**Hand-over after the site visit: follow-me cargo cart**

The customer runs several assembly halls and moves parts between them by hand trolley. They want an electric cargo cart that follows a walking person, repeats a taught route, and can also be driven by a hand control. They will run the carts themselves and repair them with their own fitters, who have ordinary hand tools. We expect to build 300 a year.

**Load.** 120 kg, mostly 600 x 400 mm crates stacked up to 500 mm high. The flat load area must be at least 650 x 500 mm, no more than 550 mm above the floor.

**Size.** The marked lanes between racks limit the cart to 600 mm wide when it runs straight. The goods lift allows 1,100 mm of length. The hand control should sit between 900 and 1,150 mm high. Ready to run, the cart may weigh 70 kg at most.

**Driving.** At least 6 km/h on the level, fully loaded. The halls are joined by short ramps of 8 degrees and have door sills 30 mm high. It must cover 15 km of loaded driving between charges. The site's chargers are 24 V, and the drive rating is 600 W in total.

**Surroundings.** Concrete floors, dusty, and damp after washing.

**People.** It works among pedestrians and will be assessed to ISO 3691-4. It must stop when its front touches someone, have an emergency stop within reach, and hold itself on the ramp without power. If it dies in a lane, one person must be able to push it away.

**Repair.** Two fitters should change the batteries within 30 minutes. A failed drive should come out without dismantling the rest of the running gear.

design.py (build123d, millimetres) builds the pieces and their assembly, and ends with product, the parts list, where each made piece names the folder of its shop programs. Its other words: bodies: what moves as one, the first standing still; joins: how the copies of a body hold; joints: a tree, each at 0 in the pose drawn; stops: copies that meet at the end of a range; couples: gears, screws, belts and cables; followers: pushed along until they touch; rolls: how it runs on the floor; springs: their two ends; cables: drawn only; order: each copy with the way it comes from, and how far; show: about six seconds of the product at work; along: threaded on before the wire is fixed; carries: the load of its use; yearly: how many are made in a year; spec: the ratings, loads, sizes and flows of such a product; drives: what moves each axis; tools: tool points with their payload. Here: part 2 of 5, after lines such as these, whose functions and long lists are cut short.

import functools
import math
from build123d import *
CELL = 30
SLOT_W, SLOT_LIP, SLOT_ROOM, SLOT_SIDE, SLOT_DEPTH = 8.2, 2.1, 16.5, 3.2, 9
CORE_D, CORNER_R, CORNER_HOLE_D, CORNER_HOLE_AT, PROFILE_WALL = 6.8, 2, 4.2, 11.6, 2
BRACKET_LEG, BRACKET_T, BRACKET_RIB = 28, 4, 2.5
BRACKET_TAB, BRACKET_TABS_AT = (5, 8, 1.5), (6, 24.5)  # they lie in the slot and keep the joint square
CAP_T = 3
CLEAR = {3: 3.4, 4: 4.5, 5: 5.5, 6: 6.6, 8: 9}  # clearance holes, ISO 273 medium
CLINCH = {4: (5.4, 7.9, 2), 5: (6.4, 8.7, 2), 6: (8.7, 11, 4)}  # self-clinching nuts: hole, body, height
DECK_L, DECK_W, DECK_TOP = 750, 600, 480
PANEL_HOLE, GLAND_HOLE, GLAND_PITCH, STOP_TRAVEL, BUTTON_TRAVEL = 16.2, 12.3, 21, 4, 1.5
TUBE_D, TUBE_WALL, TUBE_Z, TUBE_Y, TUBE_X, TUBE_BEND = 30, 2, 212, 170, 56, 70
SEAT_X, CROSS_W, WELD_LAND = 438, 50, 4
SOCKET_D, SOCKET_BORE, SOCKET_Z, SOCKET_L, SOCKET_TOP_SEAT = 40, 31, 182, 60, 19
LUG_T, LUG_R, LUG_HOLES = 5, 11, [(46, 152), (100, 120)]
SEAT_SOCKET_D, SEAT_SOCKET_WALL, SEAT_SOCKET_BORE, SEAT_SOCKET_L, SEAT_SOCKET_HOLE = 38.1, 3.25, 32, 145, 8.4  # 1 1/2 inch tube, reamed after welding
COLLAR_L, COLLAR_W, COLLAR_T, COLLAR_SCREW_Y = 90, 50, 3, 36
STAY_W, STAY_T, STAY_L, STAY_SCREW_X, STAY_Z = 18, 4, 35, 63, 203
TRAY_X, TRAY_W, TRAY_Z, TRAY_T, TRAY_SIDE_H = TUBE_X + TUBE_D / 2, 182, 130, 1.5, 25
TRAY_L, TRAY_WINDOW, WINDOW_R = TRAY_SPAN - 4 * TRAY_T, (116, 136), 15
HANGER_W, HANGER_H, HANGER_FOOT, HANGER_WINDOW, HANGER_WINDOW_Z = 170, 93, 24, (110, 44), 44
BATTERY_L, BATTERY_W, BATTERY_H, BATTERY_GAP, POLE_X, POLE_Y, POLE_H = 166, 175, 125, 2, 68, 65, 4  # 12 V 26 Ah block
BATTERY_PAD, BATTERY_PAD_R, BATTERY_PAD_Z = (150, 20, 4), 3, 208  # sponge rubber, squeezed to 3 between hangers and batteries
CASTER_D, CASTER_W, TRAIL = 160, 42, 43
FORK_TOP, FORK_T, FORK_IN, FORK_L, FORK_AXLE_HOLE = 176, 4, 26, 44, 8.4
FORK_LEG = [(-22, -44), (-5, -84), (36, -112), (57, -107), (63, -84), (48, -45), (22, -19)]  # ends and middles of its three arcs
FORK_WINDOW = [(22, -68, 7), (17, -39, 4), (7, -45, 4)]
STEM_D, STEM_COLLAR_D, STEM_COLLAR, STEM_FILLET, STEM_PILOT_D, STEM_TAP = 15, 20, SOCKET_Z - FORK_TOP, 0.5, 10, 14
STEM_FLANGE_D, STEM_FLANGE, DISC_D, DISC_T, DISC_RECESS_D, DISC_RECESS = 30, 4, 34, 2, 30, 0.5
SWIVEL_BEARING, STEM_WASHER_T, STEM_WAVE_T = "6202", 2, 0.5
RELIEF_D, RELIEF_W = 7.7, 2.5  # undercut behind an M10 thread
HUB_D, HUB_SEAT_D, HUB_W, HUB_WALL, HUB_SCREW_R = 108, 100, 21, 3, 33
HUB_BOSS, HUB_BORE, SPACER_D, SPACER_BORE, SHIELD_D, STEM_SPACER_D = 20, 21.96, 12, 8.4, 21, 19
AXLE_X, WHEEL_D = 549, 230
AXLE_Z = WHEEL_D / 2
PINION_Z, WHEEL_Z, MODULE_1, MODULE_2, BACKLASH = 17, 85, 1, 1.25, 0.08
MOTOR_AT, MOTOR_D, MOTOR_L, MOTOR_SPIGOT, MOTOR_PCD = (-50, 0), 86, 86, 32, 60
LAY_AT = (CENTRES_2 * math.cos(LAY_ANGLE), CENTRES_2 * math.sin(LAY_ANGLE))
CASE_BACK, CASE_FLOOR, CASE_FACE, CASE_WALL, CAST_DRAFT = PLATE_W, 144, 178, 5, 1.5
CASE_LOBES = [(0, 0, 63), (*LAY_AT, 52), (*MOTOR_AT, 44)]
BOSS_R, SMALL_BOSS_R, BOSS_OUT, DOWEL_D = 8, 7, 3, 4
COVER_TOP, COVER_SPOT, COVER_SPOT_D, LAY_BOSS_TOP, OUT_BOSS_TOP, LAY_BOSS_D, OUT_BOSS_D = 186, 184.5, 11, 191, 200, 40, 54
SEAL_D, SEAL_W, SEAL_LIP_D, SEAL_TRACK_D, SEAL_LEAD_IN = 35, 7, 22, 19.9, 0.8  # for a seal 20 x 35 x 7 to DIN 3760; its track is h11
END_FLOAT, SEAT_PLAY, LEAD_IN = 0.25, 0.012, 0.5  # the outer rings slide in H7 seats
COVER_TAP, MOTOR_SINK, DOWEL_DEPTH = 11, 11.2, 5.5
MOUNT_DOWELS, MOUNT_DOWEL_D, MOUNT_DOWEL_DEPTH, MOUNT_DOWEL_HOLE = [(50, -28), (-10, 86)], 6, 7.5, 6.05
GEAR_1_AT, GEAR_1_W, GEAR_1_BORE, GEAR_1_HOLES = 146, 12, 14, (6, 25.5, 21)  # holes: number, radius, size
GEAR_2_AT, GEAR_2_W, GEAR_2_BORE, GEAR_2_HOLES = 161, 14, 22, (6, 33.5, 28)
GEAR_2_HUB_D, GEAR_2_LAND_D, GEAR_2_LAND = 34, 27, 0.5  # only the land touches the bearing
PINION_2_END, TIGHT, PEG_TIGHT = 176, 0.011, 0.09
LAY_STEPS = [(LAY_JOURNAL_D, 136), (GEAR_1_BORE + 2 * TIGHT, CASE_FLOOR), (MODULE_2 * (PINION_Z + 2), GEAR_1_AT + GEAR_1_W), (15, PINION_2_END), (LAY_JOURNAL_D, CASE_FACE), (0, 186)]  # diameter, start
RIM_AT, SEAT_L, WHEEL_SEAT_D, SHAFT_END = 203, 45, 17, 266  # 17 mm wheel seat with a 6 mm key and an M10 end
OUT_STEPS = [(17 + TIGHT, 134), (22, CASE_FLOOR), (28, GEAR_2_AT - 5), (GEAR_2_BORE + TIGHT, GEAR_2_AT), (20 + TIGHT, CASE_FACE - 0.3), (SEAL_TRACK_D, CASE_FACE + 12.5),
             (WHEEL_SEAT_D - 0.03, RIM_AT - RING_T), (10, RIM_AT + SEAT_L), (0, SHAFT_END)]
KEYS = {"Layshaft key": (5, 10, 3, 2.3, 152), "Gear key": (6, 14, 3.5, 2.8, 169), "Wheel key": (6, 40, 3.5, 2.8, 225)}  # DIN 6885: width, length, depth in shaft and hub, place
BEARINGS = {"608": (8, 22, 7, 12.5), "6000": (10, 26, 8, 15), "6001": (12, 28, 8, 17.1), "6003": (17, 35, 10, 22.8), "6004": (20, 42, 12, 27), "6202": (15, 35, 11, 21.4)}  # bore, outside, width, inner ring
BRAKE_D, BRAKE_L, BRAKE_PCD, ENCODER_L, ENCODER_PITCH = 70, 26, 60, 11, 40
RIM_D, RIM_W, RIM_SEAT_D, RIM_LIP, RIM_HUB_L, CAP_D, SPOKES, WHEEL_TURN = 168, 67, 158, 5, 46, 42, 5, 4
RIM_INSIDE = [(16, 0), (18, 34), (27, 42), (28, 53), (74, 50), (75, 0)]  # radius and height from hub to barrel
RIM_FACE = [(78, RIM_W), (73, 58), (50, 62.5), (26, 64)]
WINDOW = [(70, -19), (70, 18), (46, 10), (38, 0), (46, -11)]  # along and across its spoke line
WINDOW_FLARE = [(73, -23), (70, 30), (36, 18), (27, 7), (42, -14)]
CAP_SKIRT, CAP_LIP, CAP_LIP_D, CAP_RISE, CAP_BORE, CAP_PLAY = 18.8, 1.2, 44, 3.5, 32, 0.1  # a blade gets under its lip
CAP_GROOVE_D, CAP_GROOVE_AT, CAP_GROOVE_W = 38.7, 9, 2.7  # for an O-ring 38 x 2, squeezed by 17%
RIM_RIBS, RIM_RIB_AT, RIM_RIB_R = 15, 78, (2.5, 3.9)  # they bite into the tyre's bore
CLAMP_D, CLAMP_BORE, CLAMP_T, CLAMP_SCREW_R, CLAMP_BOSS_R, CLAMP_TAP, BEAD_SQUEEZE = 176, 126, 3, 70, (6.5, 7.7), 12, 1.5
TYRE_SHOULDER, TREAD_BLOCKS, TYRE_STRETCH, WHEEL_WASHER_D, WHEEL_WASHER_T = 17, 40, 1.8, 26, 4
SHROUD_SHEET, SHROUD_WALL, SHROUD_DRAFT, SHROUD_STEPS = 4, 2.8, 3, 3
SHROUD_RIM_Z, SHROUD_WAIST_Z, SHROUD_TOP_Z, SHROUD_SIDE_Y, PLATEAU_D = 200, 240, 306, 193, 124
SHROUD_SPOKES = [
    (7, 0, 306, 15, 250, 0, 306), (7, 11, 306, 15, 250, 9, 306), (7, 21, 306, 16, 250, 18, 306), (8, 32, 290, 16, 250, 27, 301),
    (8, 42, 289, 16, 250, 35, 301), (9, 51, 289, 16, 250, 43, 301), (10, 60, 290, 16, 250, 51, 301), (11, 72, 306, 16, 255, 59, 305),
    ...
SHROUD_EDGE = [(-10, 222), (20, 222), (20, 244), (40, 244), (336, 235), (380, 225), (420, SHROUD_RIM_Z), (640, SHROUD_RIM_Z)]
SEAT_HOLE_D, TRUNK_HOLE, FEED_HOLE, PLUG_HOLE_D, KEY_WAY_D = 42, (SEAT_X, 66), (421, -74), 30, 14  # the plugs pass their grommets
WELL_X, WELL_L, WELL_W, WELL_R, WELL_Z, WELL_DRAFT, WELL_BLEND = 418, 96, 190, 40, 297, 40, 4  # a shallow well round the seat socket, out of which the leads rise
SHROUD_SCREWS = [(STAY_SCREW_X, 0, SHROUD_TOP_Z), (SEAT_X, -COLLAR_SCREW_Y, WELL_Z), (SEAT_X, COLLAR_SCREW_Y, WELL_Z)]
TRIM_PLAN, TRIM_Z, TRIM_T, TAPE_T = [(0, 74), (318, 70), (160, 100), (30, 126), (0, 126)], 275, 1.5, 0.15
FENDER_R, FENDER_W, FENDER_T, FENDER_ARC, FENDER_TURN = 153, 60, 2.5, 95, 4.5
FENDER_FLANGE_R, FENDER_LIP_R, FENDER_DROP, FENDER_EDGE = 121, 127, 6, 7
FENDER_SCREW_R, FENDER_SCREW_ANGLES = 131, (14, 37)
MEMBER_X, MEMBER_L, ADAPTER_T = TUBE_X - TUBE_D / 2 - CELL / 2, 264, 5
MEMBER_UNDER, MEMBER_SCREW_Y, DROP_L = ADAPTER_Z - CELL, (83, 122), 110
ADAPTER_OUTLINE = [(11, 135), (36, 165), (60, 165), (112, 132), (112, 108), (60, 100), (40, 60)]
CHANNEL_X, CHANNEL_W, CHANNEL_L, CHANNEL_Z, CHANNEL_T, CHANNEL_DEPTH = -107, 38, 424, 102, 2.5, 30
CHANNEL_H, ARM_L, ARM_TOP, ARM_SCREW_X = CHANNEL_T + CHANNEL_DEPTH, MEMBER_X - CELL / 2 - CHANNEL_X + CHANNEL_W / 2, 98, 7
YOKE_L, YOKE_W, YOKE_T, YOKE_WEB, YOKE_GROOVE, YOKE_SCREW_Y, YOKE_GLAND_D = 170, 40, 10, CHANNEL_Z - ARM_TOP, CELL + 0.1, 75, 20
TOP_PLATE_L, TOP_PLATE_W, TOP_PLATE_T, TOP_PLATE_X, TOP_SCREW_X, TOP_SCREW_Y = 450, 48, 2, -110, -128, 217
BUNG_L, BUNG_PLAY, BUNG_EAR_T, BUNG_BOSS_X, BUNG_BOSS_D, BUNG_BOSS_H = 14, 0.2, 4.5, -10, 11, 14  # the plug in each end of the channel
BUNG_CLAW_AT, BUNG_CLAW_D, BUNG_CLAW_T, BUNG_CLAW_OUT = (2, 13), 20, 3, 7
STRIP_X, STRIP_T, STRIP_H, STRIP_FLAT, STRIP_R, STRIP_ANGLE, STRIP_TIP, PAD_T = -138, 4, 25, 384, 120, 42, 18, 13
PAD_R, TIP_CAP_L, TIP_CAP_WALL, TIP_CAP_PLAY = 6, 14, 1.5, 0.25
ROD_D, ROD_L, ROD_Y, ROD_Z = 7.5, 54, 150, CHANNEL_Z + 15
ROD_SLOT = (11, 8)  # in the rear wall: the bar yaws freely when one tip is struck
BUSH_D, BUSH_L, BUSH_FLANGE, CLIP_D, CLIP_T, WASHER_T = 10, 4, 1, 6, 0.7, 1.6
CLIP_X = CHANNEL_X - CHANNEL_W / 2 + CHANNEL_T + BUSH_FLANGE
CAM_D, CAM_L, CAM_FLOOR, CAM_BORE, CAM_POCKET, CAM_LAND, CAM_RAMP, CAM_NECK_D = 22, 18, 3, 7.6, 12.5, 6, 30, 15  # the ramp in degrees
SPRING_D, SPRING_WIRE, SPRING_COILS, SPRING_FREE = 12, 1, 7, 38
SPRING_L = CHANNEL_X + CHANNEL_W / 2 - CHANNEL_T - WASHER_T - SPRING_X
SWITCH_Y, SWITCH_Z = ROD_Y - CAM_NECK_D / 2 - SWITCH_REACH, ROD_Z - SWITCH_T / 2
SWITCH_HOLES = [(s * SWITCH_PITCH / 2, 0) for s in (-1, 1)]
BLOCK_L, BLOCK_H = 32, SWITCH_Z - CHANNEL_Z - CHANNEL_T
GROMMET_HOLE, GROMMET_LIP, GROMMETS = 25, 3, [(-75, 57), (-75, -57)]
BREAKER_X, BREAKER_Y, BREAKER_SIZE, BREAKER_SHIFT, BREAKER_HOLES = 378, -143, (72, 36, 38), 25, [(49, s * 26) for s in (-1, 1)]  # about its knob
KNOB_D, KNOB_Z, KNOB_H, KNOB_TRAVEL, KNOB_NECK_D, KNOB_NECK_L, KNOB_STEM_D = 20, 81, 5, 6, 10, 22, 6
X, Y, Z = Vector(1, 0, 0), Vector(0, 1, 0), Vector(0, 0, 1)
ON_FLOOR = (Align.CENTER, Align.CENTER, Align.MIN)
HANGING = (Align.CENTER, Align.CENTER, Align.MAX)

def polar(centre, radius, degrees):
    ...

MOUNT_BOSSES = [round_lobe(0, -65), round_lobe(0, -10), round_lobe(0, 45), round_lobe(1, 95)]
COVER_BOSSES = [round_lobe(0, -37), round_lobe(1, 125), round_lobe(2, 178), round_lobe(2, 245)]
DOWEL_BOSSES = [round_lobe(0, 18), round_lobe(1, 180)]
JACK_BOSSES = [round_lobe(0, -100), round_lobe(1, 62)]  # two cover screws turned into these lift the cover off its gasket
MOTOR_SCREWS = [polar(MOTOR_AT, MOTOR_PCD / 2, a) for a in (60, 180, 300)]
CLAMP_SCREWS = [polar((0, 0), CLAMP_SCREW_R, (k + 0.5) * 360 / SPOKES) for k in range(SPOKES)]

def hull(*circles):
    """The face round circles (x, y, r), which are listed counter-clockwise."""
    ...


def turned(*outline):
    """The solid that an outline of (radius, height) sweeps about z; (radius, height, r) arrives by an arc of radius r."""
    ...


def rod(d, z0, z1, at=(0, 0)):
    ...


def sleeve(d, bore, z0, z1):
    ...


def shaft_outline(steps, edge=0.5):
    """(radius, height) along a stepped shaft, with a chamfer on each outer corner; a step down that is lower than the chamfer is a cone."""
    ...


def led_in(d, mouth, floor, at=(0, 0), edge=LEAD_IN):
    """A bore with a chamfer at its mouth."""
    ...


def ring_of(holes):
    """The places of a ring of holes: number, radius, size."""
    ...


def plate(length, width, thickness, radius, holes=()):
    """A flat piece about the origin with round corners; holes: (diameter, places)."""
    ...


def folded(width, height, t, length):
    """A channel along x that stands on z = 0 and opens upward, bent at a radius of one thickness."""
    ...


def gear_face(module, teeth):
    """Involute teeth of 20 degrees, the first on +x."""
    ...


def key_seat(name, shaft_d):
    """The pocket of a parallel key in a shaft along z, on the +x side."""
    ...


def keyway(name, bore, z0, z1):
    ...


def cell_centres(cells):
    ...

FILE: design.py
def make_shroud_collar():
    return plate(COLLAR_W, COLLAR_L, COLLAR_T, 18, [(CLINCH[5][0], [(0, -COLLAR_SCREW_Y), (0, COLLAR_SCREW_Y)]), (SEAT_SOCKET_D + 0.1, [(0, 0)])])


STAY_X, STAY_H = TUBE_X - TUBE_D / 2 - STAY_T, SHROUD_TOP_Z - SHROUD_WALL - STAY_Z


def make_shroud_stay():
    """The origin is the outer corner of its bend."""
    with BuildPart() as stay:
        with BuildSketch(Plane.XZ) as side:
            Polygon((0, 0), (0, -STAY_H), (STAY_T, -STAY_H), (STAY_T, -STAY_T), (STAY_L, -STAY_T), (STAY_L, 0), align=None)
            fillet(side.vertices().sort_by_distance((0, 0, 0))[0], 2 * STAY_T)
            fillet(side.vertices().sort_by_distance((STAY_T, -STAY_T, 0))[0], STAY_T)
        extrude(amount=STAY_W / 2, both=True)
        add(rod(CLINCH[5][0], -STAY_T, 0, (STAY_SCREW_X - STAY_X, 0)), mode=Mode.SUBTRACT)
    return stay.part


def make_tray_hanger():
    """One piece for both ends; the tray lies on its foot."""
    with BuildPart() as hanger:
        with BuildSketch(Plane.XZ) as side:
            Polygon((TRAY_T, 0), (TRAY_T, HANGER_H), (0, HANGER_H), (0, TRAY_T), (-HANGER_FOOT, TRAY_T), (-HANGER_FOOT, 0), align=None)
            fillet(side.vertices().sort_by_distance((TRAY_T, 0, 0))[0], 2 * TRAY_T)
            fillet(side.vertices().sort_by_distance((-0.5, TRAY_T + 0.5, 0))[0], TRAY_T)
        extrude(amount=HANGER_W / 2, both=True)
        with BuildSketch(Plane.YZ), Locations((0, HANGER_WINDOW_Z)):
            RectangleRounded(*HANGER_WINDOW, WINDOW_R)
        extrude(amount=TRAY_T, mode=Mode.SUBTRACT)
    return hanger.part


def make_battery_tray():
    """Welded into the frame. The batteries are lifted in and out from above, one at a time."""
    with BuildPart() as tray:
        add(folded(TRAY_W, TRAY_SIDE_H, TRAY_T, TRAY_L))
        with GridLocations(BATTERY_L + BATTERY_GAP, 1, 2, 1):
            add(plate(*TRAY_WINDOW, TRAY_T, WINDOW_R), mode=Mode.SUBTRACT)
    return tray.part


def make_battery_pad():
    return plate(*BATTERY_PAD, BATTERY_PAD_R)


# ---------------------------------------------------------------- casters

def make_fork():
    """The origin is on the swivel axis, on top of the bridge."""
    with BuildPart() as fork:
        add(folded(2 * (FORK_IN + FORK_T), 130, FORK_T, 160), rotation=(180, 0, 0))
        with BuildSketch(Plane.XZ):
            with BuildLine():
                Polyline(FORK_LEG[-1], (FORK_L / 2, 1), (-FORK_L / 2, 1), FORK_LEG[0])
                for k in (0, 2, 4):
                    ThreePointArc(*FORK_LEG[k:k + 3])
            make_face()
            add(hull(*FORK_WINDOW), mode=Mode.SUBTRACT)
            with Locations((TRAIL, CASTER_D / 2 - FORK_TOP)):
                Circle(FORK_AXLE_HOLE / 2, mode=Mode.SUBTRACT)
        extrude(amount=2 * FORK_IN, both=True, mode=Mode.INTERSECT)
        add(rod(STEM_D + 0.2, -FORK_T, 0), mode=Mode.SUBTRACT)
    return fork.part


SWIVEL_W = BEARINGS[SWIVEL_BEARING][2]
STEM_SEAT = STEM_COLLAR + SOCKET_L - SOCKET_TOP_SEAT + SWIVEL_W  # the upper bearing's top face
STEM_L = STEM_SEAT + DISC_T + STEM_WASHER_T + STEM_WAVE_T
STEM_STEPS = [(STEM_D, -FORK_T), (STEM_FLANGE_D, 0), (STEM_COLLAR_D, STEM_FLANGE), (STEM_D - 0.02, STEM_COLLAR), (STEM_PILOT_D, STEM_SEAT - 0.5), (0, STEM_L)]


def make_caster_stem():
    with BuildPart() as stem:
        add(turned(*shaft_outline(STEM_STEPS)))
        fillet(stem.edges().filter_by(GeomType.CIRCLE).filter_by_position(Axis.Z, STEM_COLLAR, STEM_COLLAR).sort_by(SortBy.RADIUS)[0], STEM_FILLET)
        add([rod(6, STEM_L - STEM_TAP, STEM_L), rod(5, STEM_L - STEM_TAP - 3, STEM_L)], mode=Mode.SUBTRACT)
    return stem.part


STEM_SPACER_L = SOCKET_L - SOCKET_TOP_SEAT - SWIVEL_W


def make_stem_spacer():
    return sleeve(STEM_SPACER_D, STEM_D + 0.2, 0, STEM_SPACER_L)


def make_friction_disc():
    """Its rim lies on the upper bearing's outer ring; the stem's washer drags on its back and damps flutter."""
    return turned((5.25, DISC_RECESS), (DISC_RECESS_D / 2, DISC_RECESS), (DISC_RECESS_D / 2, 0), (DISC_D / 2, 0), (DISC_D / 2, DISC_T), (5.25, DISC_T))


HUB_BEARING_SEAT = [(HUB_BORE / 2 + 0.5, HUB_BOSS), (HUB_BORE / 2, HUB_BOSS - 0.5), *((r, HUB_BOSS - BEARINGS["608"][2]) for r in (HUB_BORE / 2, 9.7))]


def hub_outline():
    """Half a caster hub, from the wheel's middle plane outward."""
    r, lip = HUB_SEAT_D / 2, HUB_W - HUB_WALL
    return [(9.9, 0), (r - 0.5, 0), (r, lip), (HUB_D / 2, lip), (HUB_D / 2 - 0.04, HUB_W), (r - HUB_WALL + 1, HUB_W), (r - HUB_WALL, lip), (r - HUB_WALL - 0.5, HUB_WALL + 2), (r - HUB_WALL - 2.5, HUB_WALL, 2),
            (15.5, HUB_WALL), (14, HUB_WALL + 1.5, 1.5), (13.6, HUB_BOSS), *HUB_BEARING_SEAT]


HUB_SCREWS = [polar((0, 0), HUB_SCREW_R, a) for a in (0, 90, 180, 270)]


def make_caster_hub():
    with BuildPart() as hub:
        add(turned(*hub_outline()))
        add([rod(CLEAR[4], 0, HUB_WALL, at) for at in HUB_SCREWS], mode=Mode.SUBTRACT)
    return hub.part


def spacer_outline():
    """Its flange keeps hair and thread out of the bearing."""
    top = FORK_IN - HUB_BOSS
    return [(4.1, 0), (SPACER_D / 2, 0), (SPACER_D / 2, 1.5), (SHIELD_D / 2, 1.5), (SHIELD_D / 2, top), (4.1, top)]


def make_axle_shield():
    return turned(*spacer_outline())


AXLE_SLEEVE_L = 2 * (HUB_BOSS - BEARINGS["608"][2])


def make_axle_sleeve():
    return sleeve(SPACER_D, SPACER_BORE, 0, AXLE_SLEEVE_L)


# ---------------------------------------------------------------- wheel drives

def drafted(z0, z1, inset=0):
    """The gear case's outline with its bosses from z0 to z1, full size at the joint face; with an inset, the room inside it."""
    shrink = [inset + (z - CASE_FACE) * math.tan(math.radians(CAST_DRAFT)) * (-1 if inset else 1) for z in (z0, z1)]
    with BuildPart() as body:
        loft([Pos(0, 0, z) * hull(*[(x, y, r - less) for x, y, r in CASE_LOBES]) for z, less in zip((z0, z1), shrink)], ruled=True)
        if inset:
            fillet(body.edges().group_by(Axis.Z)[0], 3)
        else:
            for r, places in ((BOSS_R, MOUNT_BOSSES), (SMALL_BOSS_R, COVER_BOSSES + DOWEL_BOSSES + JACK_BOSSES)):
                with Locations(*[(*at, z0) for at in places]):
                    Cone(r - shrink[0], r - shrink[1], z1 - z0, align=ON_FLOOR)
    return body.part


def case_casting(stock=0):
    with BuildPart() as case:
        add(drafted(CASE_BACK - stock, CASE_FACE + stock))
        add(drafted(CASE_FLOOR, CASE_FACE + stock, CASE_WALL), mode=Mode.SUBTRACT)
    return case.part


CASE_SEATS = [((0, 0), "6003", 28), (LAY_AT, "6001", 22)]  # place, bearing, relief under its inner ring


@functools.cache
def make_left_gear_case():
    with BuildPart() as case:
        add(case_casting())
        for at, bearing, relief in CASE_SEATS:
            _, d, width, _ = BEARINGS[bearing]
            add([led_in(d + SEAT_PLAY, CASE_FLOOR, CASE_FLOOR - width, at), rod(relief, CASE_FLOOR - width - 0.8, CASE_FLOOR, at)], mode=Mode.SUBTRACT)
        holes = [rod(MOTOR_SPIGOT, CASE_BACK, CASE_FLOOR, MOTOR_AT)]
        holes += [rod(CLEAR[6], CASE_BACK, CASE_FACE, at) for at in MOUNT_BOSSES]
        holes += [rod(MOUNT_DOWEL_D - 0.02, CASE_BACK, CASE_BACK + MOUNT_DOWEL_DEPTH, at) for at in MOUNT_DOWELS]
        holes += [rod(5, CASE_FACE - COVER_TAP, CASE_FACE, at) for at in COVER_BOSSES] + [rod(4.2, CASE_FACE - COVER_TAP - 3, CASE_FACE, at) for at in COVER_BOSSES]
        holes += [rod(DOWEL_D - less, CASE_FACE - DOWEL_DEPTH - deeper, CASE_FACE, at) for at in DOWEL_BOSSES for less, deeper in ((0.02, 0), (0.2, 1))]
        add(holes, mode=Mode.SUBTRACT)
        with Locations(*[(*at, CASE_FLOOR) for at in MOTOR_SCREWS]):
            CounterSinkHole(CLEAR[5] / 2, MOTOR_SINK / 2, CASE_FLOOR - CASE_BACK, 90)
    return case.part


def make_right_gear_case():
    return mirror(make_left_gear_case(), Plane.XZ)


def cover_casting(stock=0):
    lean = math.tan(math.radians(2 * CAST_DRAFT))
    with BuildPart() as cover:
        add(drafted(CASE_FACE - stock, COVER_TOP))
        for at, d, top, more in (((0, 0), OUT_BOSS_D, OUT_BOSS_TOP, stock), (LAY_AT, LAY_BOSS_D, LAY_BOSS_TOP, 0)):
            with Locations(at):
                add(turned((0, COVER_TOP), (d / 2 + 3, COVER_TOP), (d / 2, COVER_TOP + 2.8, 3), (d / 2 - lean * (top + more - COVER_TOP - 2.8), top + more), (0, top + more)))
    return cover.part


def cover_bores():
    """Place, diameter and depth of each bore from the inner face, and the depth and size of its lead-in."""
    _, out_d, out_w, _ = BEARINGS["6004"]
    _, lay_d, lay_w, _ = BEARINGS["6001"]
    return [((0, 0), SEAL_LIP_D, OUT_BOSS_TOP - CASE_FACE, None), ((0, 0), SEAL_D, out_w + SEAL_W + 0.5, (out_w + END_FLOAT, SEAL_LEAD_IN)),
            ((0, 0), out_d + SEAT_PLAY, out_w + END_FLOAT, (0, LEAD_IN)), (LAY_AT, 22, lay_w + 1, None), (LAY_AT, lay_d + SEAT_PLAY, lay_w + END_FLOAT, (0, LEAD_IN))]


@functools.cache
def make_left_gear_cover():
    with BuildPart() as cover:
        add(cover_casting())
        for at, d, depth, lead in cover_bores():
            add(led_in(d, CASE_FACE + lead[0], CASE_FACE + depth, at, lead[1]) if lead else rod(d, CASE_FACE, CASE_FACE + depth, at), mode=Mode.SUBTRACT)
        for d, places in ((CLEAR[6], MOUNT_BOSSES), (CLEAR[5], COVER_BOSSES), (DOWEL_D + 0.02, DOWEL_BOSSES), (5, JACK_BOSSES)):
            add([rod(d, CASE_FACE, COVER_TOP, at) for at in places], mode=Mode.SUBTRACT)
        add([rod(COVER_SPOT_D, COVER_SPOT, COVER_TOP, at) for at in MOUNT_BOSSES + COVER_BOSSES], mode=Mode.SUBTRACT)
    return cover.part


def make_right_gear_cover():
    return mirror(make_left_gear_cover(), Plane.XZ)


def spur_wheel(module, width, bore, key, holes, hub=0):
    with BuildPart() as gear:
        extrude(gear_face(module, WHEEL_Z), width, dir=Z)
        if hub:
            add([rod(GEAR_2_HUB_D, width, width + hub - GEAR_2_LAND), rod(GEAR_2_LAND_D, width, width + hub)])
        top, r = width + hub, bore / 2
        add([turned((0, 0), (r + 0.5, 0), (r, 0.5), (r, top - 0.5), (r + 0.5, top), (0, top)), keyway(key, bore, 0, top), *(rod(holes[2], 0, width, at) for at in ring_of(holes))], mode=Mode.SUBTRACT)
    return gear.part


GEAR_2_HUB = CASE_FACE - GEAR_2_AT - GEAR_2_W


def make_first_gear():
    return spur_wheel(MODULE_1, GEAR_1_W, GEAR_1_BORE, "Layshaft key", GEAR_1_HOLES)


def make_output_gear():
    return spur_wheel(MODULE_2, GEAR_2_W, GEAR_2_BORE, "Gear key", GEAR_2_HOLES, GEAR_2_HUB)


GEAR_SPACER_D, GEAR_SPACER_BORE, GEAR_SPACER_L = 17, GEAR_1_BORE + 0.2, GEAR_1_AT - CASE_FLOOR


def make_gear_spacer():
    """Shuts the first gear in between its pinion and the bearing."""
    return sleeve(GEAR_SPACER_D, GEAR_SPACER_BORE, 0, GEAR_SPACER_L)


def make_layshaft():
    with BuildPart() as shaft:
        add(turned(*shaft_outline(LAY_STEPS, 0.4)))
        start = GEAR_1_AT + GEAR_1_W
        gaps = Face(Wire.make_circle(CELL)) - gear_face(MODULE_2, PINION_Z)
        extrude(Pos(0, 0, start) * gaps, PINION_2_END - start, dir=Z, mode=Mode.SUBTRACT)
        add(key_seat("Layshaft key", GEAR_1_BORE), mode=Mode.SUBTRACT)
    return shaft.part


def make_output_shaft():
    with BuildPart() as shaft:
        add(turned(*shaft_outline(OUT_STEPS)))
        add(sleeve(11, RELIEF_D, RIM_AT + SEAT_L, RIM_AT + SEAT_L + RELIEF_W), mode=Mode.SUBTRACT)
        add([key_seat("Gear key", GEAR_2_BORE), key_seat("Wheel key", WHEEL_SEAT_D)], mode=Mode.SUBTRACT)
    return shaft.part


def spoke_windows():
    """Five swept windows; each flares toward the face into the facets of its two spokes."""
    def outline(points, z):
        a, b, c, d, e = [(*p, z) for p in points]
        bulge = polar((0, 0), math.hypot(*a[:2]) / 2 + math.hypot(*b[:2]) / 2, math.degrees(math.atan2(a[1] + b[1], a[0] + b[0])))
        return Wire([Edge.make_three_point_arc(a, (*bulge, z), b), Edge.make_line(b, c), Edge.make_three_point_arc(c, d, e), Edge.make_line(e, a)])

    middle = Vector(56, 1)
    back = [tuple(middle + (Vector(p) - middle) * 0.94)[:2] for p in WINDOW]
    inner = [(x * 0.97, y * 0.97) for x, y in WINDOW[:2]] + WINDOW[2:]
    window = Solid.make_loft([outline([(x * 0.97, y * 0.97) for x, y in back[:2]] + back[2:], 46), outline(inner, 56.5), outline(WINDOW_FLARE, 64.5)], ruled=True)
    return [window.rotate(Axis.Z, k * 360 / SPOKES) for k in range(SPOKES)]


def rim_back(stock):
    """The rim's outline from the axis round its back and barrel to the inner edge of its lip."""
    lip, seat, top = RIM_W - RIM_LIP, RIM_SEAT_D / 2, RIM_W + stock
    return [(0, -stock), *[(r, z or -stock) for r, z in RIM_INSIDE], (seat, -stock), (seat + 1.3, lip), (RIM_D / 2 + stock * 0.9, lip), (RIM_D / 2 + stock, top), (RIM_FACE[0][0] + stock * 0.55, top)]


def rim_blank(stock, *face):
    """The rim with that outline of its face, the ribs on its seat, and the bosses for the clamp ring's screws."""
    with BuildPart() as boss:
        for r, z in zip(CLAMP_BOSS_R, (-stock, RIM_INSIDE[3][1])):
            with BuildSketch(Plane.XY.offset(z)), Locations((CLAMP_SCREW_R, 0)):
                Circle(r)
                Rectangle(RIM_RIB_AT - CLAMP_SCREW_R, 2 * r, align=(Align.MIN, Align.CENTER))
        loft(ruled=True)
    with BuildPart() as rim:
        add(turned(*rim_back(stock), *face))
        with Locations((0, 0, -stock)), PolarLocations(RIM_RIB_AT, RIM_RIBS):
            Cone(*RIM_RIB_R, RIM_W - RIM_LIP + stock, align=ON_FLOOR)
        with PolarLocations(0, SPOKES, 180 / SPOKES):
            add(boss.part)
    return rim.part


def rim_casting(stock=0):
    with BuildPart() as rim:
        add(rim_blank(stock, *RIM_FACE[1:], (CAP_D / 2 - stock, RIM_FACE[-1][1]), (CAP_D / 2 - stock * 1.3, RIM_HUB_L + stock), (0, RIM_HUB_L + stock)))
        add(spoke_windows(), mode=Mode.SUBTRACT)
    return rim.part


CAP_SEAT = [(CAP_D / 2 + 0.6, RIM_W), (CAP_D / 2 + 0.6, RIM_FACE[-1][1]), (CAP_D / 2, RIM_FACE[-1][1] - 1.6), (CAP_D / 2, RIM_HUB_L)]  # with a lead-in for the O-ring


def make_wheel_rim():
    r = WHEEL_SEAT_D / 2
    with BuildPart() as rim:
        add(rim_casting())
        add([turned((0, 0), (r + 0.5, 0), (r, 0.5), (r, RIM_HUB_L), (0, RIM_HUB_L)), keyway("Wheel key", WHEEL_SEAT_D, 0, RIM_HUB_L)], mode=Mode.SUBTRACT)
        add(turned((0, RIM_HUB_L), *CAP_SEAT[::-1], (0, RIM_W)), mode=Mode.SUBTRACT)
        add([rod(d, 0, depth, at) for at in CLAMP_SCREWS for d, depth in ((5, CLAMP_TAP), (4.2, CLAMP_TAP + 3))], mode=Mode.SUBTRACT)
    return rim.part


def make_tyre_clamp():
    """The rim's inner flange: its screws squeeze the tyre against the outer lip."""
    with BuildPart() as ring:
        add(sleeve(CLAMP_D, CLAMP_BORE, 0, CLAMP_T))
        add([rod(CLEAR[5], 0, CLAMP_T, at) for at in CLAMP_SCREWS], mode=Mode.SUBTRACT)
    return ring.part


def make_wheel_washer():
    return sleeve(WHEEL_WASHER_D, 10.5, 0, WHEEL_WASHER_T)


CAP_DOME = ((CAP_LIP_D / 2) ** 2 + CAP_RISE**2) / (2 * CAP_RISE)


def make_hub_cap():
    r, edge = (CAP_D - CAP_PLAY) / 2, CAP_SKIRT + CAP_LIP
    with BuildPart() as cap:
        add(turned((CAP_BORE / 2, 0), (r - 0.5, 0), (r, 1), (r, CAP_SKIRT), (CAP_LIP_D / 2, CAP_SKIRT), (CAP_LIP_D / 2, edge), (0, edge + CAP_RISE, -CAP_DOME), (0, CAP_SKIRT), (CAP_BORE / 2, CAP_SKIRT)))
        add(sleeve(CAP_LIP_D, CAP_GROOVE_D, CAP_GROOVE_AT, CAP_GROOVE_AT + CAP_GROOVE_W), mode=Mode.SUBTRACT)
    return cap.part


# ---------------------------------------------------------------- shroud and fenders

def blend(points, t):
    """The point at t on the smooth curve that a row of control points steers."""
    k = min(int(t), len(points) - 4)
    s = t - k
    weights = ((1 - s) ** 3, 3 * s**3 - 6 * s**2 + 4, -3 * s**3 + 3 * s**2 + 3 * s + 1, s**3)
    return sum((p * (w / 6) for p, w in zip(points[k:k + 4], weights)), Vector())


@functools.cache
def shroud_grid():
    """Half rings of (point, normal) on the shroud's outside, from below its rim up to the seat socket."""
    spokes = SHROUD_SPOKES + [(x, -y, z, r, u, -v, w) for x, y, z, r, u, v, w in SHROUD_SPOKES[-2:0:-1]]
    centre, lean, net = Vector(SEAT_X, 0, SHROUD_TOP_Z), math.tan(math.radians(SHROUD_DRAFT)), []
    for k, (x, y, z, r, *ridge) in enumerate(spokes):
        before, after, ridge = spokes[k - 1], spokes[(k + 1) % len(spokes)], Vector(ridge)
        out = Vector(0, y, 0) if abs(y) == SHROUD_SIDE_Y else Vector(before[1] - after[1], after[0] - before[0], 0)
        heights = (SHROUD_RIM_Z - 40, SHROUD_RIM_Z - 20, SHROUD_RIM_Z, max(z - 2.5 * r, SHROUD_RIM_Z + 9), z - r, z)
        wall = [Vector(x, y, h) + out.normalized() * lean * (SHROUD_WAIST_Z - h) for h in heights]
        roof, spoke = ridge - wall[-1], Vector(ridge.X - SEAT_X, ridge.Y, 0).normalized()
        net.append([*wall, wall[-1] + roof.normalized() * r, wall[-1] + roof.normalized() * 2.5 * r, wall[-1] + roof * 0.6, ridge,
                    *(centre + spoke * (PLATEAU_D / 2 - step) for step in (0, 12, 24, 36))])
    net, rings = [net[-1], *net, *net[:2]], []
    for j in range(SHROUD_STEPS * (len(net[0]) - 3) + 1):
        here, above = ([blend(spoke, j / SHROUD_STEPS + d) for spoke in net] for d in (0, 0.001))
        rings.append([])
        for i in range(SHROUD_STEPS * (len(SHROUD_SPOKES) - 1) + 1):
            p = blend(here, t := i / SHROUD_STEPS)
            rings[-1].append((p, (blend(above, t) - p).normalized().cross((blend(here, t + 0.001) - p).normalized()).normalized()))
    return rings


@functools.cache
def shroud_skin(offset):
    """The right half of the shroud's outside, moved out by offset."""
    rings = [[p + n * offset for p, n in ring] for ring in shroud_grid()]
    rings[0] = [Vector(p.X, p.Y, SHROUD_RIM_Z - 20) for p in rings[0]]
    rings = [[Vector(p.X, p.Y if 0 < k < len(ring) - 1 else 0, p.Z) for k, p in enumerate(ring)] for ring in rings]
    return Shell.make_loft([Wire(Edge.make_spline(ring, tangents=[Y, -Y], parameters=list(range(len(ring))))) for ring in rings]).face()


def shroud_layer(outer, inner=None):
    """The solid between two offsets of the shroud's outside; without inner, all that lies under the outer one."""
    faces, rims = [], []
    for half in [shroud_skin(offset) for offset in (outer, inner) if offset is not None]:
        both = [half, half.mirror(Plane.XZ)]
        rim, crown = ([f.edges().filter_by(lambda e: abs((e @ 0.5).Y) > 1).sort_by(Axis.Z)[k] for f in both] for k in (0, -1))
        faces += [*both, Face(Wire(crown))]
        rims.append(Wire(rim))
    return Solid(Shell([*faces, Face(rims[0], rims[1:])])).fix()


def fender_place(side):
    """On the shroud's flank, which leans in by its draft; the fender's own y points outward."""
    lean = math.radians(SHROUD_DRAFT)
    flank = Plane((AXLE_X, side * (SHROUD_SIDE_Y + (SHROUD_WAIST_Z - AXLE_Z) * math.tan(lean)), AXLE_Z), x_dir=X * side, z_dir=(0, -side * math.sin(lean), math.cos(lean)))
    return Location(flank) * Rot(0, -side * FENDER_TURN, 0)


def fender_screws(side):
    """Their places on the flank, with z pointing outward."""
    return [fender_place(side) * Rot(0, -side * a, 0) * Pos(0, 0, FENDER_SCREW_R) * Rot(-90, 0, 0) for a in FENDER_SCREW_ANGLES]

def shroud_holes():
    """x, y and diameter of each hole in the roof."""
    return [(SEAT_X, 0, SEAT_HOLE_D), (*TRUNK_HOLE, PLUG_HOLE_D), (*FEED_HOLE, PLUG_HOLE_D), (BREAKER_X, BREAKER_Y, KNOB_D + 4), *((x, y, 7) for x, y, _ in SHROUD_SCREWS)]


def flank_holes():
    """Place and diameter: for the fenders' screws, and behind each tyre for the key of the drive's top bolt"""
    x, z = MOUNT_BOSSES[-1]
    ways = [Location(Plane((AXLE_X + x, side * (SHROUD_SIDE_Y + 1), AXLE_Z + z), z_dir=Y * side)) for side in (-1, 1)]
    return [(at, CLEAR[4]) for side in (-1, 1) for at in fender_screws(side)] + [(at, KEY_WAY_D) for at in ways]


def shroud_well(more):
    """The well's hollow, grown by more."""
    wider = more * math.tan(math.radians(45 - WELL_DRAFT / 2))
    with BuildPart() as well:
        with BuildSketch(Plane.XY.offset(WELL_Z - more)), Locations((WELL_X, 0)):
            RectangleRounded(WELL_L + 2 * wider, WELL_W + 2 * wider, WELL_R + wider)
        extrude(amount=SHROUD_TOP_Z + 5 - WELL_Z + more, taper=-WELL_DRAFT)
        fillet(well.edges().group_by(Axis.Z)[0], WELL_BLEND + more)
    return well.part


@functools.cache
def shroud_form(depth):
    """All that lies so deep under the shroud's outside, with the well sunk in its roof."""
    with BuildPart() as form:
        add(shroud_layer(-depth))
        add(shroud_well(depth), mode=Mode.SUBTRACT)
    return form.part


def make_shroud():
    with BuildPart() as shroud:
        add(shroud_form(0))
        add(shroud_form(SHROUD_WALL), mode=Mode.SUBTRACT)
        with BuildSketch(Plane.XZ):
            Polygon(*SHROUD_EDGE, (SHROUD_EDGE[-1][0], 0), (SHROUD_EDGE[0][0], 0), align=None)
        extrude(amount=DECK_W / 2, both=True, mode=Mode.SUBTRACT)
        holes = [rod(d, SHROUD_TOP_Z - 35, SHROUD_TOP_Z + 5, (x, y)) for x, y, d in shroud_holes()]
        add(holes + [at * rod(d, -5, 2) for at, d in flank_holes()], mode=Mode.SUBTRACT)
    return shroud.part


@functools.cache
def make_right_nose_trim():
    with BuildPart() as trim:
        with BuildSketch(Plane.XY.offset(TRIM_Z)):
            Polygon(*TRIM_PLAN, align=None)
        extrude(amount=50)
        add(shroud_layer(TAPE_T + TRIM_T, TAPE_T), mode=Mode.INTERSECT)
    return trim.part


def make_left_nose_trim():
    return mirror(make_right_nose_trim(), Plane.XZ)


def fender_outline(inset, reach):
    """Across the fender and out from the axle: its outside, or what lies inset within it, down to the radius reach."""
    flare = math.tan(math.radians(4)) * (FENDER_R - FENDER_DROP - reach - inset)
    with BuildSketch() as section:
        with BuildLine():
            Polyline((FENDER_W - inset, FENDER_R - FENDER_DROP - inset), (FENDER_W - inset + flare, reach), (inset, reach), (inset, FENDER_R - inset))
            ThreePointArc((inset, FENDER_R - inset), (FENDER_W / 2, FENDER_R - FENDER_DROP / 4 - inset), (FENDER_W - inset, FENDER_R - FENDER_DROP - inset))
        make_face()
        fillet(section.vertices().filter_by(lambda v: v.Y > reach + 1).sort_by(Axis.X)[1], FENDER_EDGE - inset)
        fillet(section.vertices().sort_by(Axis.Y)[-1], FENDER_T + 1.5 - inset)
    return section.sketch


def fender_section():
    with BuildSketch() as section:
        add(fender_outline(0, FENDER_FLANGE_R))
        add(fender_outline(FENDER_T, FENDER_FLANGE_R - 5), mode=Mode.SUBTRACT)
        with Locations((FENDER_W, 0)):
            Rectangle(FENDER_W, 2 * FENDER_LIP_R, mode=Mode.SUBTRACT)
    return section.sketch


def fender_sweep(section):
    return revolve(Rot(0, -FENDER_ARC / 2, 0) * (Plane.YZ * section), Axis.Y, FENDER_ARC, mode=Mode.PRIVATE)


def fender_holes():
    return [Rot(0, s * a, 0) * Pos(0, 0, FENDER_SCREW_R) * Rot(-90, 0, 0) for s in (-1, 1) for a in FENDER_SCREW_ANGLES]


def make_fender():
    """One piece for both sides: each uses the front two of its four holes."""
    with BuildPart() as fender:
        add(fender_sweep(fender_section()))
        add([at * rod(CLEAR[4], -1, FENDER_T + 1) for at in fender_holes()], mode=Mode.SUBTRACT)
    return fender.part


# ---------------------------------------------------------------- bumper

def make_bumper_adapter():
    with BuildPart() as flat:
        with BuildSketch() as outline:
            Polygon(*[(x, -y) for x, y in ADAPTER_OUTLINE], *ADAPTER_OUTLINE[::-1], align=None)
            fillet(outline.vertices(), 6)
            with Locations(*[(x, s * y) for x, y in LUG_HOLES + [(MEMBER_X, y) for y in MEMBER_SCREW_Y] for s in (-1, 1)]):
                Circle(CLEAR[6] / 2, mode=Mode.SUBTRACT)
        extrude(amount=ADAPTER_T)
    return flat.part


ARM_SCREWS, YOKE_SCREWS = [(s * ARM_SCREW_X, 0) for s in (-1, 1)], [(0, s * YOKE_SCREW_Y) for s in (-1, 1)]
CHANNEL_LEAD_Y, STRIP_SINK, BUNG_SCREW_Y = 42, 9.2, (CHANNEL_L - BUNG_L) / 2


def make_bumper_yoke():
    """Its groove grips the arm and its screws lie far apart, so a blow at a tip cannot turn the channel. Its top lies on z = 0."""
    with BuildPart() as yoke:
        Box(YOKE_W, YOKE_L, YOKE_T, align=HANGING)
        with Locations((0, 0, -YOKE_WEB)):
            Box(YOKE_W, YOKE_GROOVE, YOKE_T, align=HANGING, mode=Mode.SUBTRACT)
        add([rod(d, -YOKE_T, 0, at) for d, places in ((CLEAR[6], ARM_SCREWS), (6, YOKE_SCREWS), (YOKE_GLAND_D, [(0, CHANNEL_LEAD_Y)])) for at in places], mode=Mode.SUBTRACT)
    return yoke.part


def channel_holes():
    """Diameter, and places in the floor about the channel's middle."""
    small = [(x, s * y) for x, y in [(0, BUNG_SCREW_Y), *((x, SWITCH_Y) for x, _ in SWITCH_HOLES)] for s in (-1, 1)]
    return {CLEAR[6]: ARM_SCREWS + YOKE_SCREWS, CLEAR[4]: small, GLAND_HOLE: [(0, CHANNEL_LEAD_Y)]}


def make_bumper_channel():
    with BuildPart() as channel:
        add(folded(CHANNEL_W, CHANNEL_H, CHANNEL_T, CHANNEL_L), rotation=(0, 0, 90))
        add([rod(d, 0, CHANNEL_T, at) for d, places in channel_holes().items() for at in places], mode=Mode.SUBTRACT)
        guides = [(s * ROD_Y, ROD_Z - CHANNEL_Z) for s in (-1, 1)]
        with BuildSketch(Plane.YZ), Locations(*guides):
            Circle(BUSH_D / 2)
        extrude(amount=-CHANNEL_W, mode=Mode.SUBTRACT)
        with BuildSketch(Plane.YZ), Locations(*guides):
            SlotOverall(*ROD_SLOT)
        extrude(amount=CHANNEL_W, mode=Mode.SUBTRACT)
    return channel.part


@functools.cache
def make_right_channel_plug():
    """Shuts the channel's end, props its front wall where the strip bears, and carries the plate on an ear above the strip. The origin is in the middle of the floor's end."""
    width, ear = CHANNEL_W - 2 * CHANNEL_T - BUNG_PLAY, (TOP_SCREW_X - CHANNEL_X, TOP_SCREW_Y - CHANNEL_L / 2)
    with BuildPart() as plug:
        with BuildSketch(Plane.XZ) as section:
            Rectangle(width, CHANNEL_DEPTH, align=(Align.CENTER, Align.MIN))
            fillet(section.vertices().group_by(Axis.Y)[0], CHANNEL_T + BUNG_PLAY)
        extrude(amount=BUNG_L)
        with BuildSketch(Plane.XZ), Locations(BUNG_CLAW_AT):
            Circle(BUNG_CLAW_D / 2)
            Circle(BUNG_CLAW_D / 2 - BUNG_CLAW_T, mode=Mode.SUBTRACT)
            Rectangle(BUNG_CLAW_D, BUNG_CLAW_D, align=(Align.MIN, Align.CENTER), mode=Mode.SUBTRACT)
        extrude(amount=-BUNG_CLAW_OUT)
        add(rod(BUNG_BOSS_D, CHANNEL_DEPTH - BUNG_BOSS_H, CHANNEL_DEPTH, (BUNG_BOSS_X, ear[1] - 2)))
        with BuildSketch(Plane.XY.offset(CHANNEL_DEPTH)), Locations(((ear[0] + BUNG_BOSS_X) / 2, ear[1])):
            SlotCenterToCenter(BUNG_BOSS_X - ear[0], 2 * (ear[1] - BUNG_PLAY))
        extrude(amount=-BUNG_EAR_T)
        add([rod(5, 0, CHANNEL_DEPTH, ear), rod(5, 0, 8, (0, -BUNG_L / 2))], mode=Mode.SUBTRACT)  # for M4 inserts
    return plug.part


def make_left_channel_plug():
    return mirror(make_right_channel_plug(), Plane.XZ)


def make_bumper_plate():
    return plate(TOP_PLATE_W, TOP_PLATE_L, TOP_PLATE_T, 3, [(CLEAR[4], [(TOP_SCREW_X - TOP_PLATE_X, s * TOP_SCREW_Y) for s in (-1, 1)])])


def bumper_path():
    """The back face of the strip, from the left tip to the right."""
    bend = Vector(STRIP_R, STRIP_FLAT / 2) + Vector(-STRIP_R, 0).rotate(Axis.Z, -STRIP_ANGLE)
    tip = bend + Vector(0, STRIP_TIP).rotate(Axis.Z, -STRIP_ANGLE)
    with BuildLine() as path:
        Line((tip.X, -tip.Y), (bend.X, -bend.Y))
        RadiusArc((bend.X, -bend.Y), (0, -STRIP_FLAT / 2), STRIP_R)
        Line((0, -STRIP_FLAT / 2), (0, STRIP_FLAT / 2))
        RadiusArc((0, STRIP_FLAT / 2), bend, STRIP_R)
        Line(bend, tip)
    return path.wire()


def bumper_section(start, depth, radius):
    path = bumper_path()
    with BuildPart() as bar:
        with BuildSketch(Plane(path @ 0, x_dir=Z.cross(path % 0), z_dir=path % 0)) as section:
            with Locations((start + depth / 2, 0)):
                Rectangle(depth, STRIP_H)
            if radius:
                fillet(section.vertices().group_by(Axis.X)[-1], radius)
        sweep(path=path)
    return bar.part


def make_bumper_strip():
    """Of spring steel: a tip that clips a door post bends about the channel's corner, and comes back."""
    with BuildPart() as strip:
        add(bumper_section(0, STRIP_T, 0))
        with Locations(*[Plane((-STRIP_T, s * ROD_Y, 0), z_dir=-X) for s in (-1, 1)]):
            CounterSinkHole(CLEAR[4] / 2, STRIP_SINK / 2, 2 * STRIP_T, 90)
    return strip.part


def make_bumper_pad():
    return bumper_section(STRIP_T, PAD_T, PAD_R)


def make_bumper_tip():
    """A cap over the ends of strip and pad, which lie on z = 0; x points from the strip's back to the pad's face."""
    with BuildPart() as cap:
        for more, floor, mode in ((TIP_CAP_PLAY + TIP_CAP_WALL, TIP_CAP_WALL, Mode.ADD), (TIP_CAP_PLAY, 0, Mode.SUBTRACT)):
            with BuildSketch(Plane.XY.offset(-TIP_CAP_L)) as section:
                with Locations(((STRIP_T + PAD_T) / 2, 0)):
                    Rectangle(STRIP_T + PAD_T + 2 * more, STRIP_H + 2 * more)
                fillet(section.vertices().group_by(Axis.X)[-1], PAD_R + more)
                fillet(section.vertices().group_by(Axis.X)[0], more)
            extrude(amount=TIP_CAP_L + floor, mode=mode)
        fillet(cap.edges().group_by(Axis.Z)[-1], 1)
    return cap.part


ROD_TAP, GROOVE_W = 10, CLIP_T + 0.1


def make_bumper_rod():
    groove = CLIP_X - STRIP_X
    with BuildPart() as guide:
        add(turned(*shaft_outline([(ROD_D, 0), (0, ROD_L)])))
        add([sleeve(10, CLIP_D, groove, groove + GROOVE_W), rod(4, 0, ROD_TAP), rod(3.3, 0, ROD_TAP + 2.5)], mode=Mode.SUBTRACT)
    return guide.part


CAM_SIDE = [(CAM_NECK_D / 2, CAM_L), (CAM_NECK_D / 2, CAM_LAND + (CAM_D - CAM_NECK_D) / 2 / math.tan(math.radians(CAM_RAMP))), (CAM_D / 2, CAM_LAND)]


def make_bumper_cam():
    """A cup that seats the spring. The rod's clip drives its ramp under the switch's roller: the switch trips after 3 mm, and after 5 its contact is forced open."""
    return turned((CAM_BORE / 2, 0), (CAM_D / 2, 0), *CAM_SIDE[::-1], (CAM_POCKET / 2, CAM_L), (CAM_POCKET / 2, CAM_FLOOR), (CAM_BORE / 2, CAM_FLOOR))


def make_bumper_spring():
    return sleeve(SPRING_D, SPRING_D - 2 * SPRING_WIRE, 0, SPRING_L)


def make_switch_block():
    return plate(CHANNEL_W - 4 * CHANNEL_T, BLOCK_L, BLOCK_H, 2, [(CLEAR[4], SWITCH_HOLES)])


# ---------------------------------------------------------------- standard parts

HEADS = {"ISO7380": {3: 5.7, 4: 7.6, 5: 9.5, 6: 10.5, 8: 14}, "ISO4762": {4: 7, 5: 8.5, 6: 10, 8: 13}, "ISO10642": {4: 8.96, 5: 11.2}, "TAPPING": {2.9: 5.5}}
NUTS = {4: (7, 3.2, 5), 5: (8, 4.7, 6.2), 6: (10, 5.2, 7), 8: (13, 6.8, 9.2), 10: (16, 8.4, 11.4)}  # across flats, steel, over all


def hexagon(across, z0, z1):
    return extrude(Pos(0, 0, z0) * Face(Wire.make_polygon([polar((0, 0), across / math.sqrt(3), 60 * k) for k in range(6)])), z1 - z0, dir=Z, mode=Mode.PRIVATE)


def make_screw(standard, d, length):
    r, shank = d / 2, [(0, -length), (0.4 * d, -length), (d / 2, 0.1 * d - length)]
    with BuildPart() as screw:
        if standard == "ISO4017":
            add([turned(*shank, (r, 0), (0, 0)), hexagon(NUTS[d][0], 0, 0.66 * d)])
        else:
            head = HEADS[standard][d] / 2
            top = {"ISO7380": 0.55 * d, "ISO4762": d, "ISO10642": 0, "TAPPING": 0.83 * d}[standard]
            crown = {"ISO7380": [(r, 0), (head, 0), (head, 0.08 * d), (0.36 * d, top, -1.2 * d)], "ISO10642": [(r, r - head), (head, 0)]}
            add(turned(*shank, *crown.get(standard, [(r, 0), (head, 0), (head, 0.85 * top), (head - 0.15 * top, top)]), (0, top)))
            add(hexagon(0.6 * d, top - 0.38 * d, top), mode=Mode.SUBTRACT)
    return screw.part


def make_lock_nut(d):
    across, steel, height = NUTS[d]
    with BuildPart() as nut:
        add([hexagon(across, 0, steel), turned((0, steel), (0.47 * across, steel), (0.4 * across, height), (0, height))])
        add(rod(d, 0, height), mode=Mode.SUBTRACT)
    return nut.part


def make_clinch_nut(d):
    hole, body, height = CLINCH[d]
    return turned((d / 2, -0.9), (hole / 2, -0.9), (hole / 2, 0), (body / 2, 0), (body / 2, height), (d / 2, height))


def make_weld_stud(d, length):
    return turned((0, 0), (d / 2 + 0.75, 0), (d / 2 + 0.75, 1), (d / 2, 1), (d / 2, length - 0.4), (d / 2 - 0.4, length), (0, length))


def make_lashing_eye():
    """Screwed into a hammer nut; its collar lies on z = 0."""
    ring = Plane((-2.5, 0, 16), z_dir=X)
    with BuildPart() as eye:
        add([turned((0, -8), (2.6, -8), (3, -7.6), (3, 0), (7, 0), (7, 4), (0, 4)), Solid.make_cylinder(13, 5, ring)])
        add(Solid.make_cylinder(8, 5, ring), mode=Mode.SUBTRACT)
    return eye.part


def stud_holes(d, places, height):
    """Holes for weld studs, with room for their flanges."""
    return [hole for at in places for hole in (rod(CLEAR[d], 0, height, at), rod(d + 2, 0, 1.2, at))]


def make_hammer_nut(d):
    """Drawn turned and tight: its shoulders lie on z = 0 under the lips, and the slot runs along x. Its leaves stand on the slot's floor and keep it in place."""
    floor = SLOT_LIP - SLOT_DEPTH
    with BuildPart() as nut:
        with BuildSketch(Plane.YZ):
            Polygon((-8, 0), (-8, -2.4), (-6.2, -4.2), (6.2, -4.2), (8, -2.4), (8, 0), align=None)
        extrude(amount=4, both=True)
        for length, amount, mode in ((16, -4.2, Mode.INTERSECT), (7.8, 1.6, Mode.ADD)):
            with BuildSketch() as plan:
                Rectangle(7.8, length)
                fillet([v for v in plan.vertices() if v.X * v.Y > 0], 3.8)
            extrude(amount=amount, mode=mode)
        with BuildSketch(Plane.YZ):
            for s in (-1, 1):
                Polygon(*[(s * y, z) for y, z in ((6, -4), (5.5, -4), (3.4, floor), (3.9, floor))][::s], align=None)
        extrude(amount=1.2, both=True)
        add(rod(d, -5, 2), mode=Mode.SUBTRACT)
    return nut.part


def make_bracket(cells, crossed=False):
    """Die-cast corner bracket: one leg lies along x, the other stands along z. Where a slot crosses that one, its tabs are snapped off."""
    width = cells * CELL - 2
    with BuildPart() as bracket:
        with BuildSketch(Plane.XZ):
            Polygon((0, 0), (BRACKET_LEG, 0), (BRACKET_LEG, BRACKET_T), (BRACKET_T, BRACKET_LEG), (0, BRACKET_LEG), align=None)
        extrude(amount=width / 2, both=True)
        with Locations((BRACKET_T, 0, BRACKET_T)):
            Box(CELL, width - 2 * BRACKET_RIB, CELL, align=(Align.MIN, Align.CENTER, Align.MIN), mode=Mode.SUBTRACT)
        for y, _ in cell_centres(cells):
            add([rod(CLEAR[6], 0, BRACKET_T, (CELL / 2, y)), Solid.make_cylinder(CLEAR[6] / 2, BRACKET_T, Plane((0, y, CELL / 2), z_dir=X))], mode=Mode.SUBTRACT)
            with Locations(*[Pos(u, y, 0) for u in BRACKET_TABS_AT], *[Pos(0, y, u) * Rot(0, 90, 0) for u in BRACKET_TABS_AT if not crossed]):
                Box(*BRACKET_TAB, align=HANGING)
    return bracket.part


def make_end_cap(cells, screwed=True):
    """Its pegs grip the cores; a screw spreads the last one."""
    with BuildPart() as cap:
        add(plate(cells * CELL, CELL, CAP_T, CORNER_R))
        chamfer(cap.edges().group_by(Axis.Z)[-1], 0.6)
        add([rod(CORE_D + PEG_TIGHT, -14, 0, at) for at in cell_centres(cells)])
        if screwed:
            with Locations((*cell_centres(cells)[-1], CAP_T)):
                CounterSinkHole(2, 4.48, 17, 90)
    return cap.part


def make_bearing_ring(size, outer):
    bore, d, width, ring = BEARINGS[size]
    free, seat, edge = (ring / 2 + 0.3, d / 2, -0.3) if outer else (ring / 2, bore / 2, 0.3)
    return turned((free, 0), (seat + edge, 0), (seat, 0.3), (seat, width - 0.3), (seat + edge, width), (free, width))


def make_key(name):
    width, length = KEYS[name][:2]
    with BuildPart() as key:
        with BuildSketch():
            SlotOverall(length, width)
        extrude(amount=width)
    return key.part


def make_shaft_seal():
    return turned((SEAL_TRACK_D / 2, 0), (SEAL_D / 2 + 0.1, 0), (SEAL_D / 2 + 0.1, SEAL_W), (15.5, SEAL_W), (15.5, 2), (12.5, 2), (12.5, 6), (SEAL_TRACK_D / 2, 5))


def make_e_clip():
    with BuildPart() as clip:
        add(sleeve(12, CLIP_D, 0, CLIP_T))
        Box(7, 5.3, 2 * CLIP_T, align=(Align.MIN, Align.CENTER, Align.CENTER), mode=Mode.SUBTRACT)
    return clip.part


def make_plain_bush():
    return turned((4, BUSH_FLANGE), (4, BUSH_FLANGE - BUSH_L), (BUSH_D / 2, BUSH_FLANGE - BUSH_L), (BUSH_D / 2, 0), (7.5, 0), (7.5, BUSH_FLANGE))


def make_socket_plug():
    r = (BEARINGS[SWIVEL_BEARING][1] - TIGHT + PEG_TIGHT) / 2
    return turned((0, 1.8), (r - 3, 1.8), (r - 3, -5.5), (r - 0.5, -5.5), (r, -5), (r, 0), (SOCKET_D / 2, 0), (SOCKET_D / 2, 1.5), (SOCKET_D / 2 - 1.5, 3, -1.5), (0, 3))


def make_grommet(hole, panel):
    bore, r, flange = hole / 2 - GROMMET_LIP, hole / 2, hole / 2 + GROMMET_LIP
    return turned((bore, 2), (bore, -panel - 2), (flange, -panel - 2), (flange, -panel), (r, -panel), (r, 0), (flange, 0), (flange, 2))


def make_gland():
    with BuildPart() as gland:
        add([hexagon(15, 0, 3.5), turned((0, -8), (6, -8), (6, 5.5), (8.4, 5.5), (8.4, 16), (6, 22, -10), (0, 22))])
        add(rod(5.4, -8, 22), mode=Mode.SUBTRACT)
    return gland.part


def make_cable_tie():
    with BuildPart() as tie:
        add(plate(CELL + 2.4, CELL + 2.4, 3.6, CORNER_R + 1.2))
        with Locations((CELL / 2 + 3, 0, 1.8)):
            Box(4, 5, 5)
        add(plate(CELL, CELL, 3.6, CORNER_R), mode=Mode.SUBTRACT)
    return tie.part


def make_round_tie(d, lead_d):
    """Round a tube and the leads that lie on its +x side."""
    loop = lambda more: hull((0, 0, d / 2 + more), ((d + lead_d) / 2, 0, lead_d / 2 + more))
    with BuildPart() as tie:
        with BuildSketch():
            add(loop(1.2))
            add(loop(0), mode=Mode.SUBTRACT)
            with Locations((0, d / 2 + 3)):
                Rectangle(5, 4.6)
        extrude(amount=3.6)
    return tie.part


# ---------------------------------------------------------------- bought units

def make_drive_tyre():
    r, seat, lip, top = WHEEL_D / 2, RIM_SEAT_D / 2 - TYRE_STRETCH, RIM_W - RIM_LIP, RIM_W - 1
    with BuildPart() as tyre:
        add(turned((seat, -BEAD_SQUEEZE), (CLAMP_D / 2 - 2, -BEAD_SQUEEZE), (r - 22, 0), (r - 2, TYRE_SHOULDER, -21), (r, 27, -60), (r, top - 27), (r - 2, top - TYRE_SHOULDER, -60), (r - 22, top, -21), (RIM_D / 2 + 0.5, top - 1), (RIM_D / 2 + 0.5, lip), (seat + 1.3, lip)))
        add([sleeve(WHEEL_D + 2, WHEEL_D - 5, z - 1, z + 1) for z in (top / 2 - 9, top / 2 + 9)], mode=Mode.SUBTRACT)
        sipes = [Rot(0, 0, (k + (s > 0) / 2) * 360 / TREAD_BLOCKS) * Pos(r - 1.5, 0, top / 2 + s * 18) * Rot(s * 25, -s * 20, 0) for k in range(TREAD_BLOCKS) for s in (-1, 1)]
        with Locations(*sipes):
            Box(6, 2, 14, mode=Mode.SUBTRACT)
    return tyre.part


def make_caster_tyre():
    r, half, lip, seat = CASTER_D / 2, CASTER_W / 2, HUB_W - HUB_WALL, HUB_SEAT_D / 2
    side = [(seat, lip), (HUB_D / 2 + 0.5, lip), (HUB_D / 2 + 0.5, half - 1), (r - 11, half), (r - 4, half - 4)]
    return turned((seat - 0.5, 0), *[(x, -z) for x, z in side], (*side[-1], -38), *side[-2::-1])


MOTOR_SHIELD, MOTOR_SHAFT, MOTOR_BEARING_Z = 20, 10, (-12, 4 - MOTOR_L)  # the motor's flange lies on z = 0
BRAKE_SCREWS = [polar((0, 0), BRAKE_PCD / 2, a) for a in (60, 180, 300)]


def make_motor_shield():
    r = MOTOR_D / 2
    with BuildPart() as shield:
        add(turned((10, 4), (10, -4), (13, -4), (13, -12), (r - 4, -12), (r - 4, -MOTOR_SHIELD), (r - 1, -MOTOR_SHIELD), (r, 1 - MOTOR_SHIELD), (r, 0), (MOTOR_SPIGOT / 2 - 0.02, 0), (MOTOR_SPIGOT / 2 - 0.02, 3.5), (MOTOR_SPIGOT / 2 - 0.5, 4)))
        add([rod(5, -10, 0, at) for at in BRAKE_SCREWS], mode=Mode.SUBTRACT)
    return shield.part
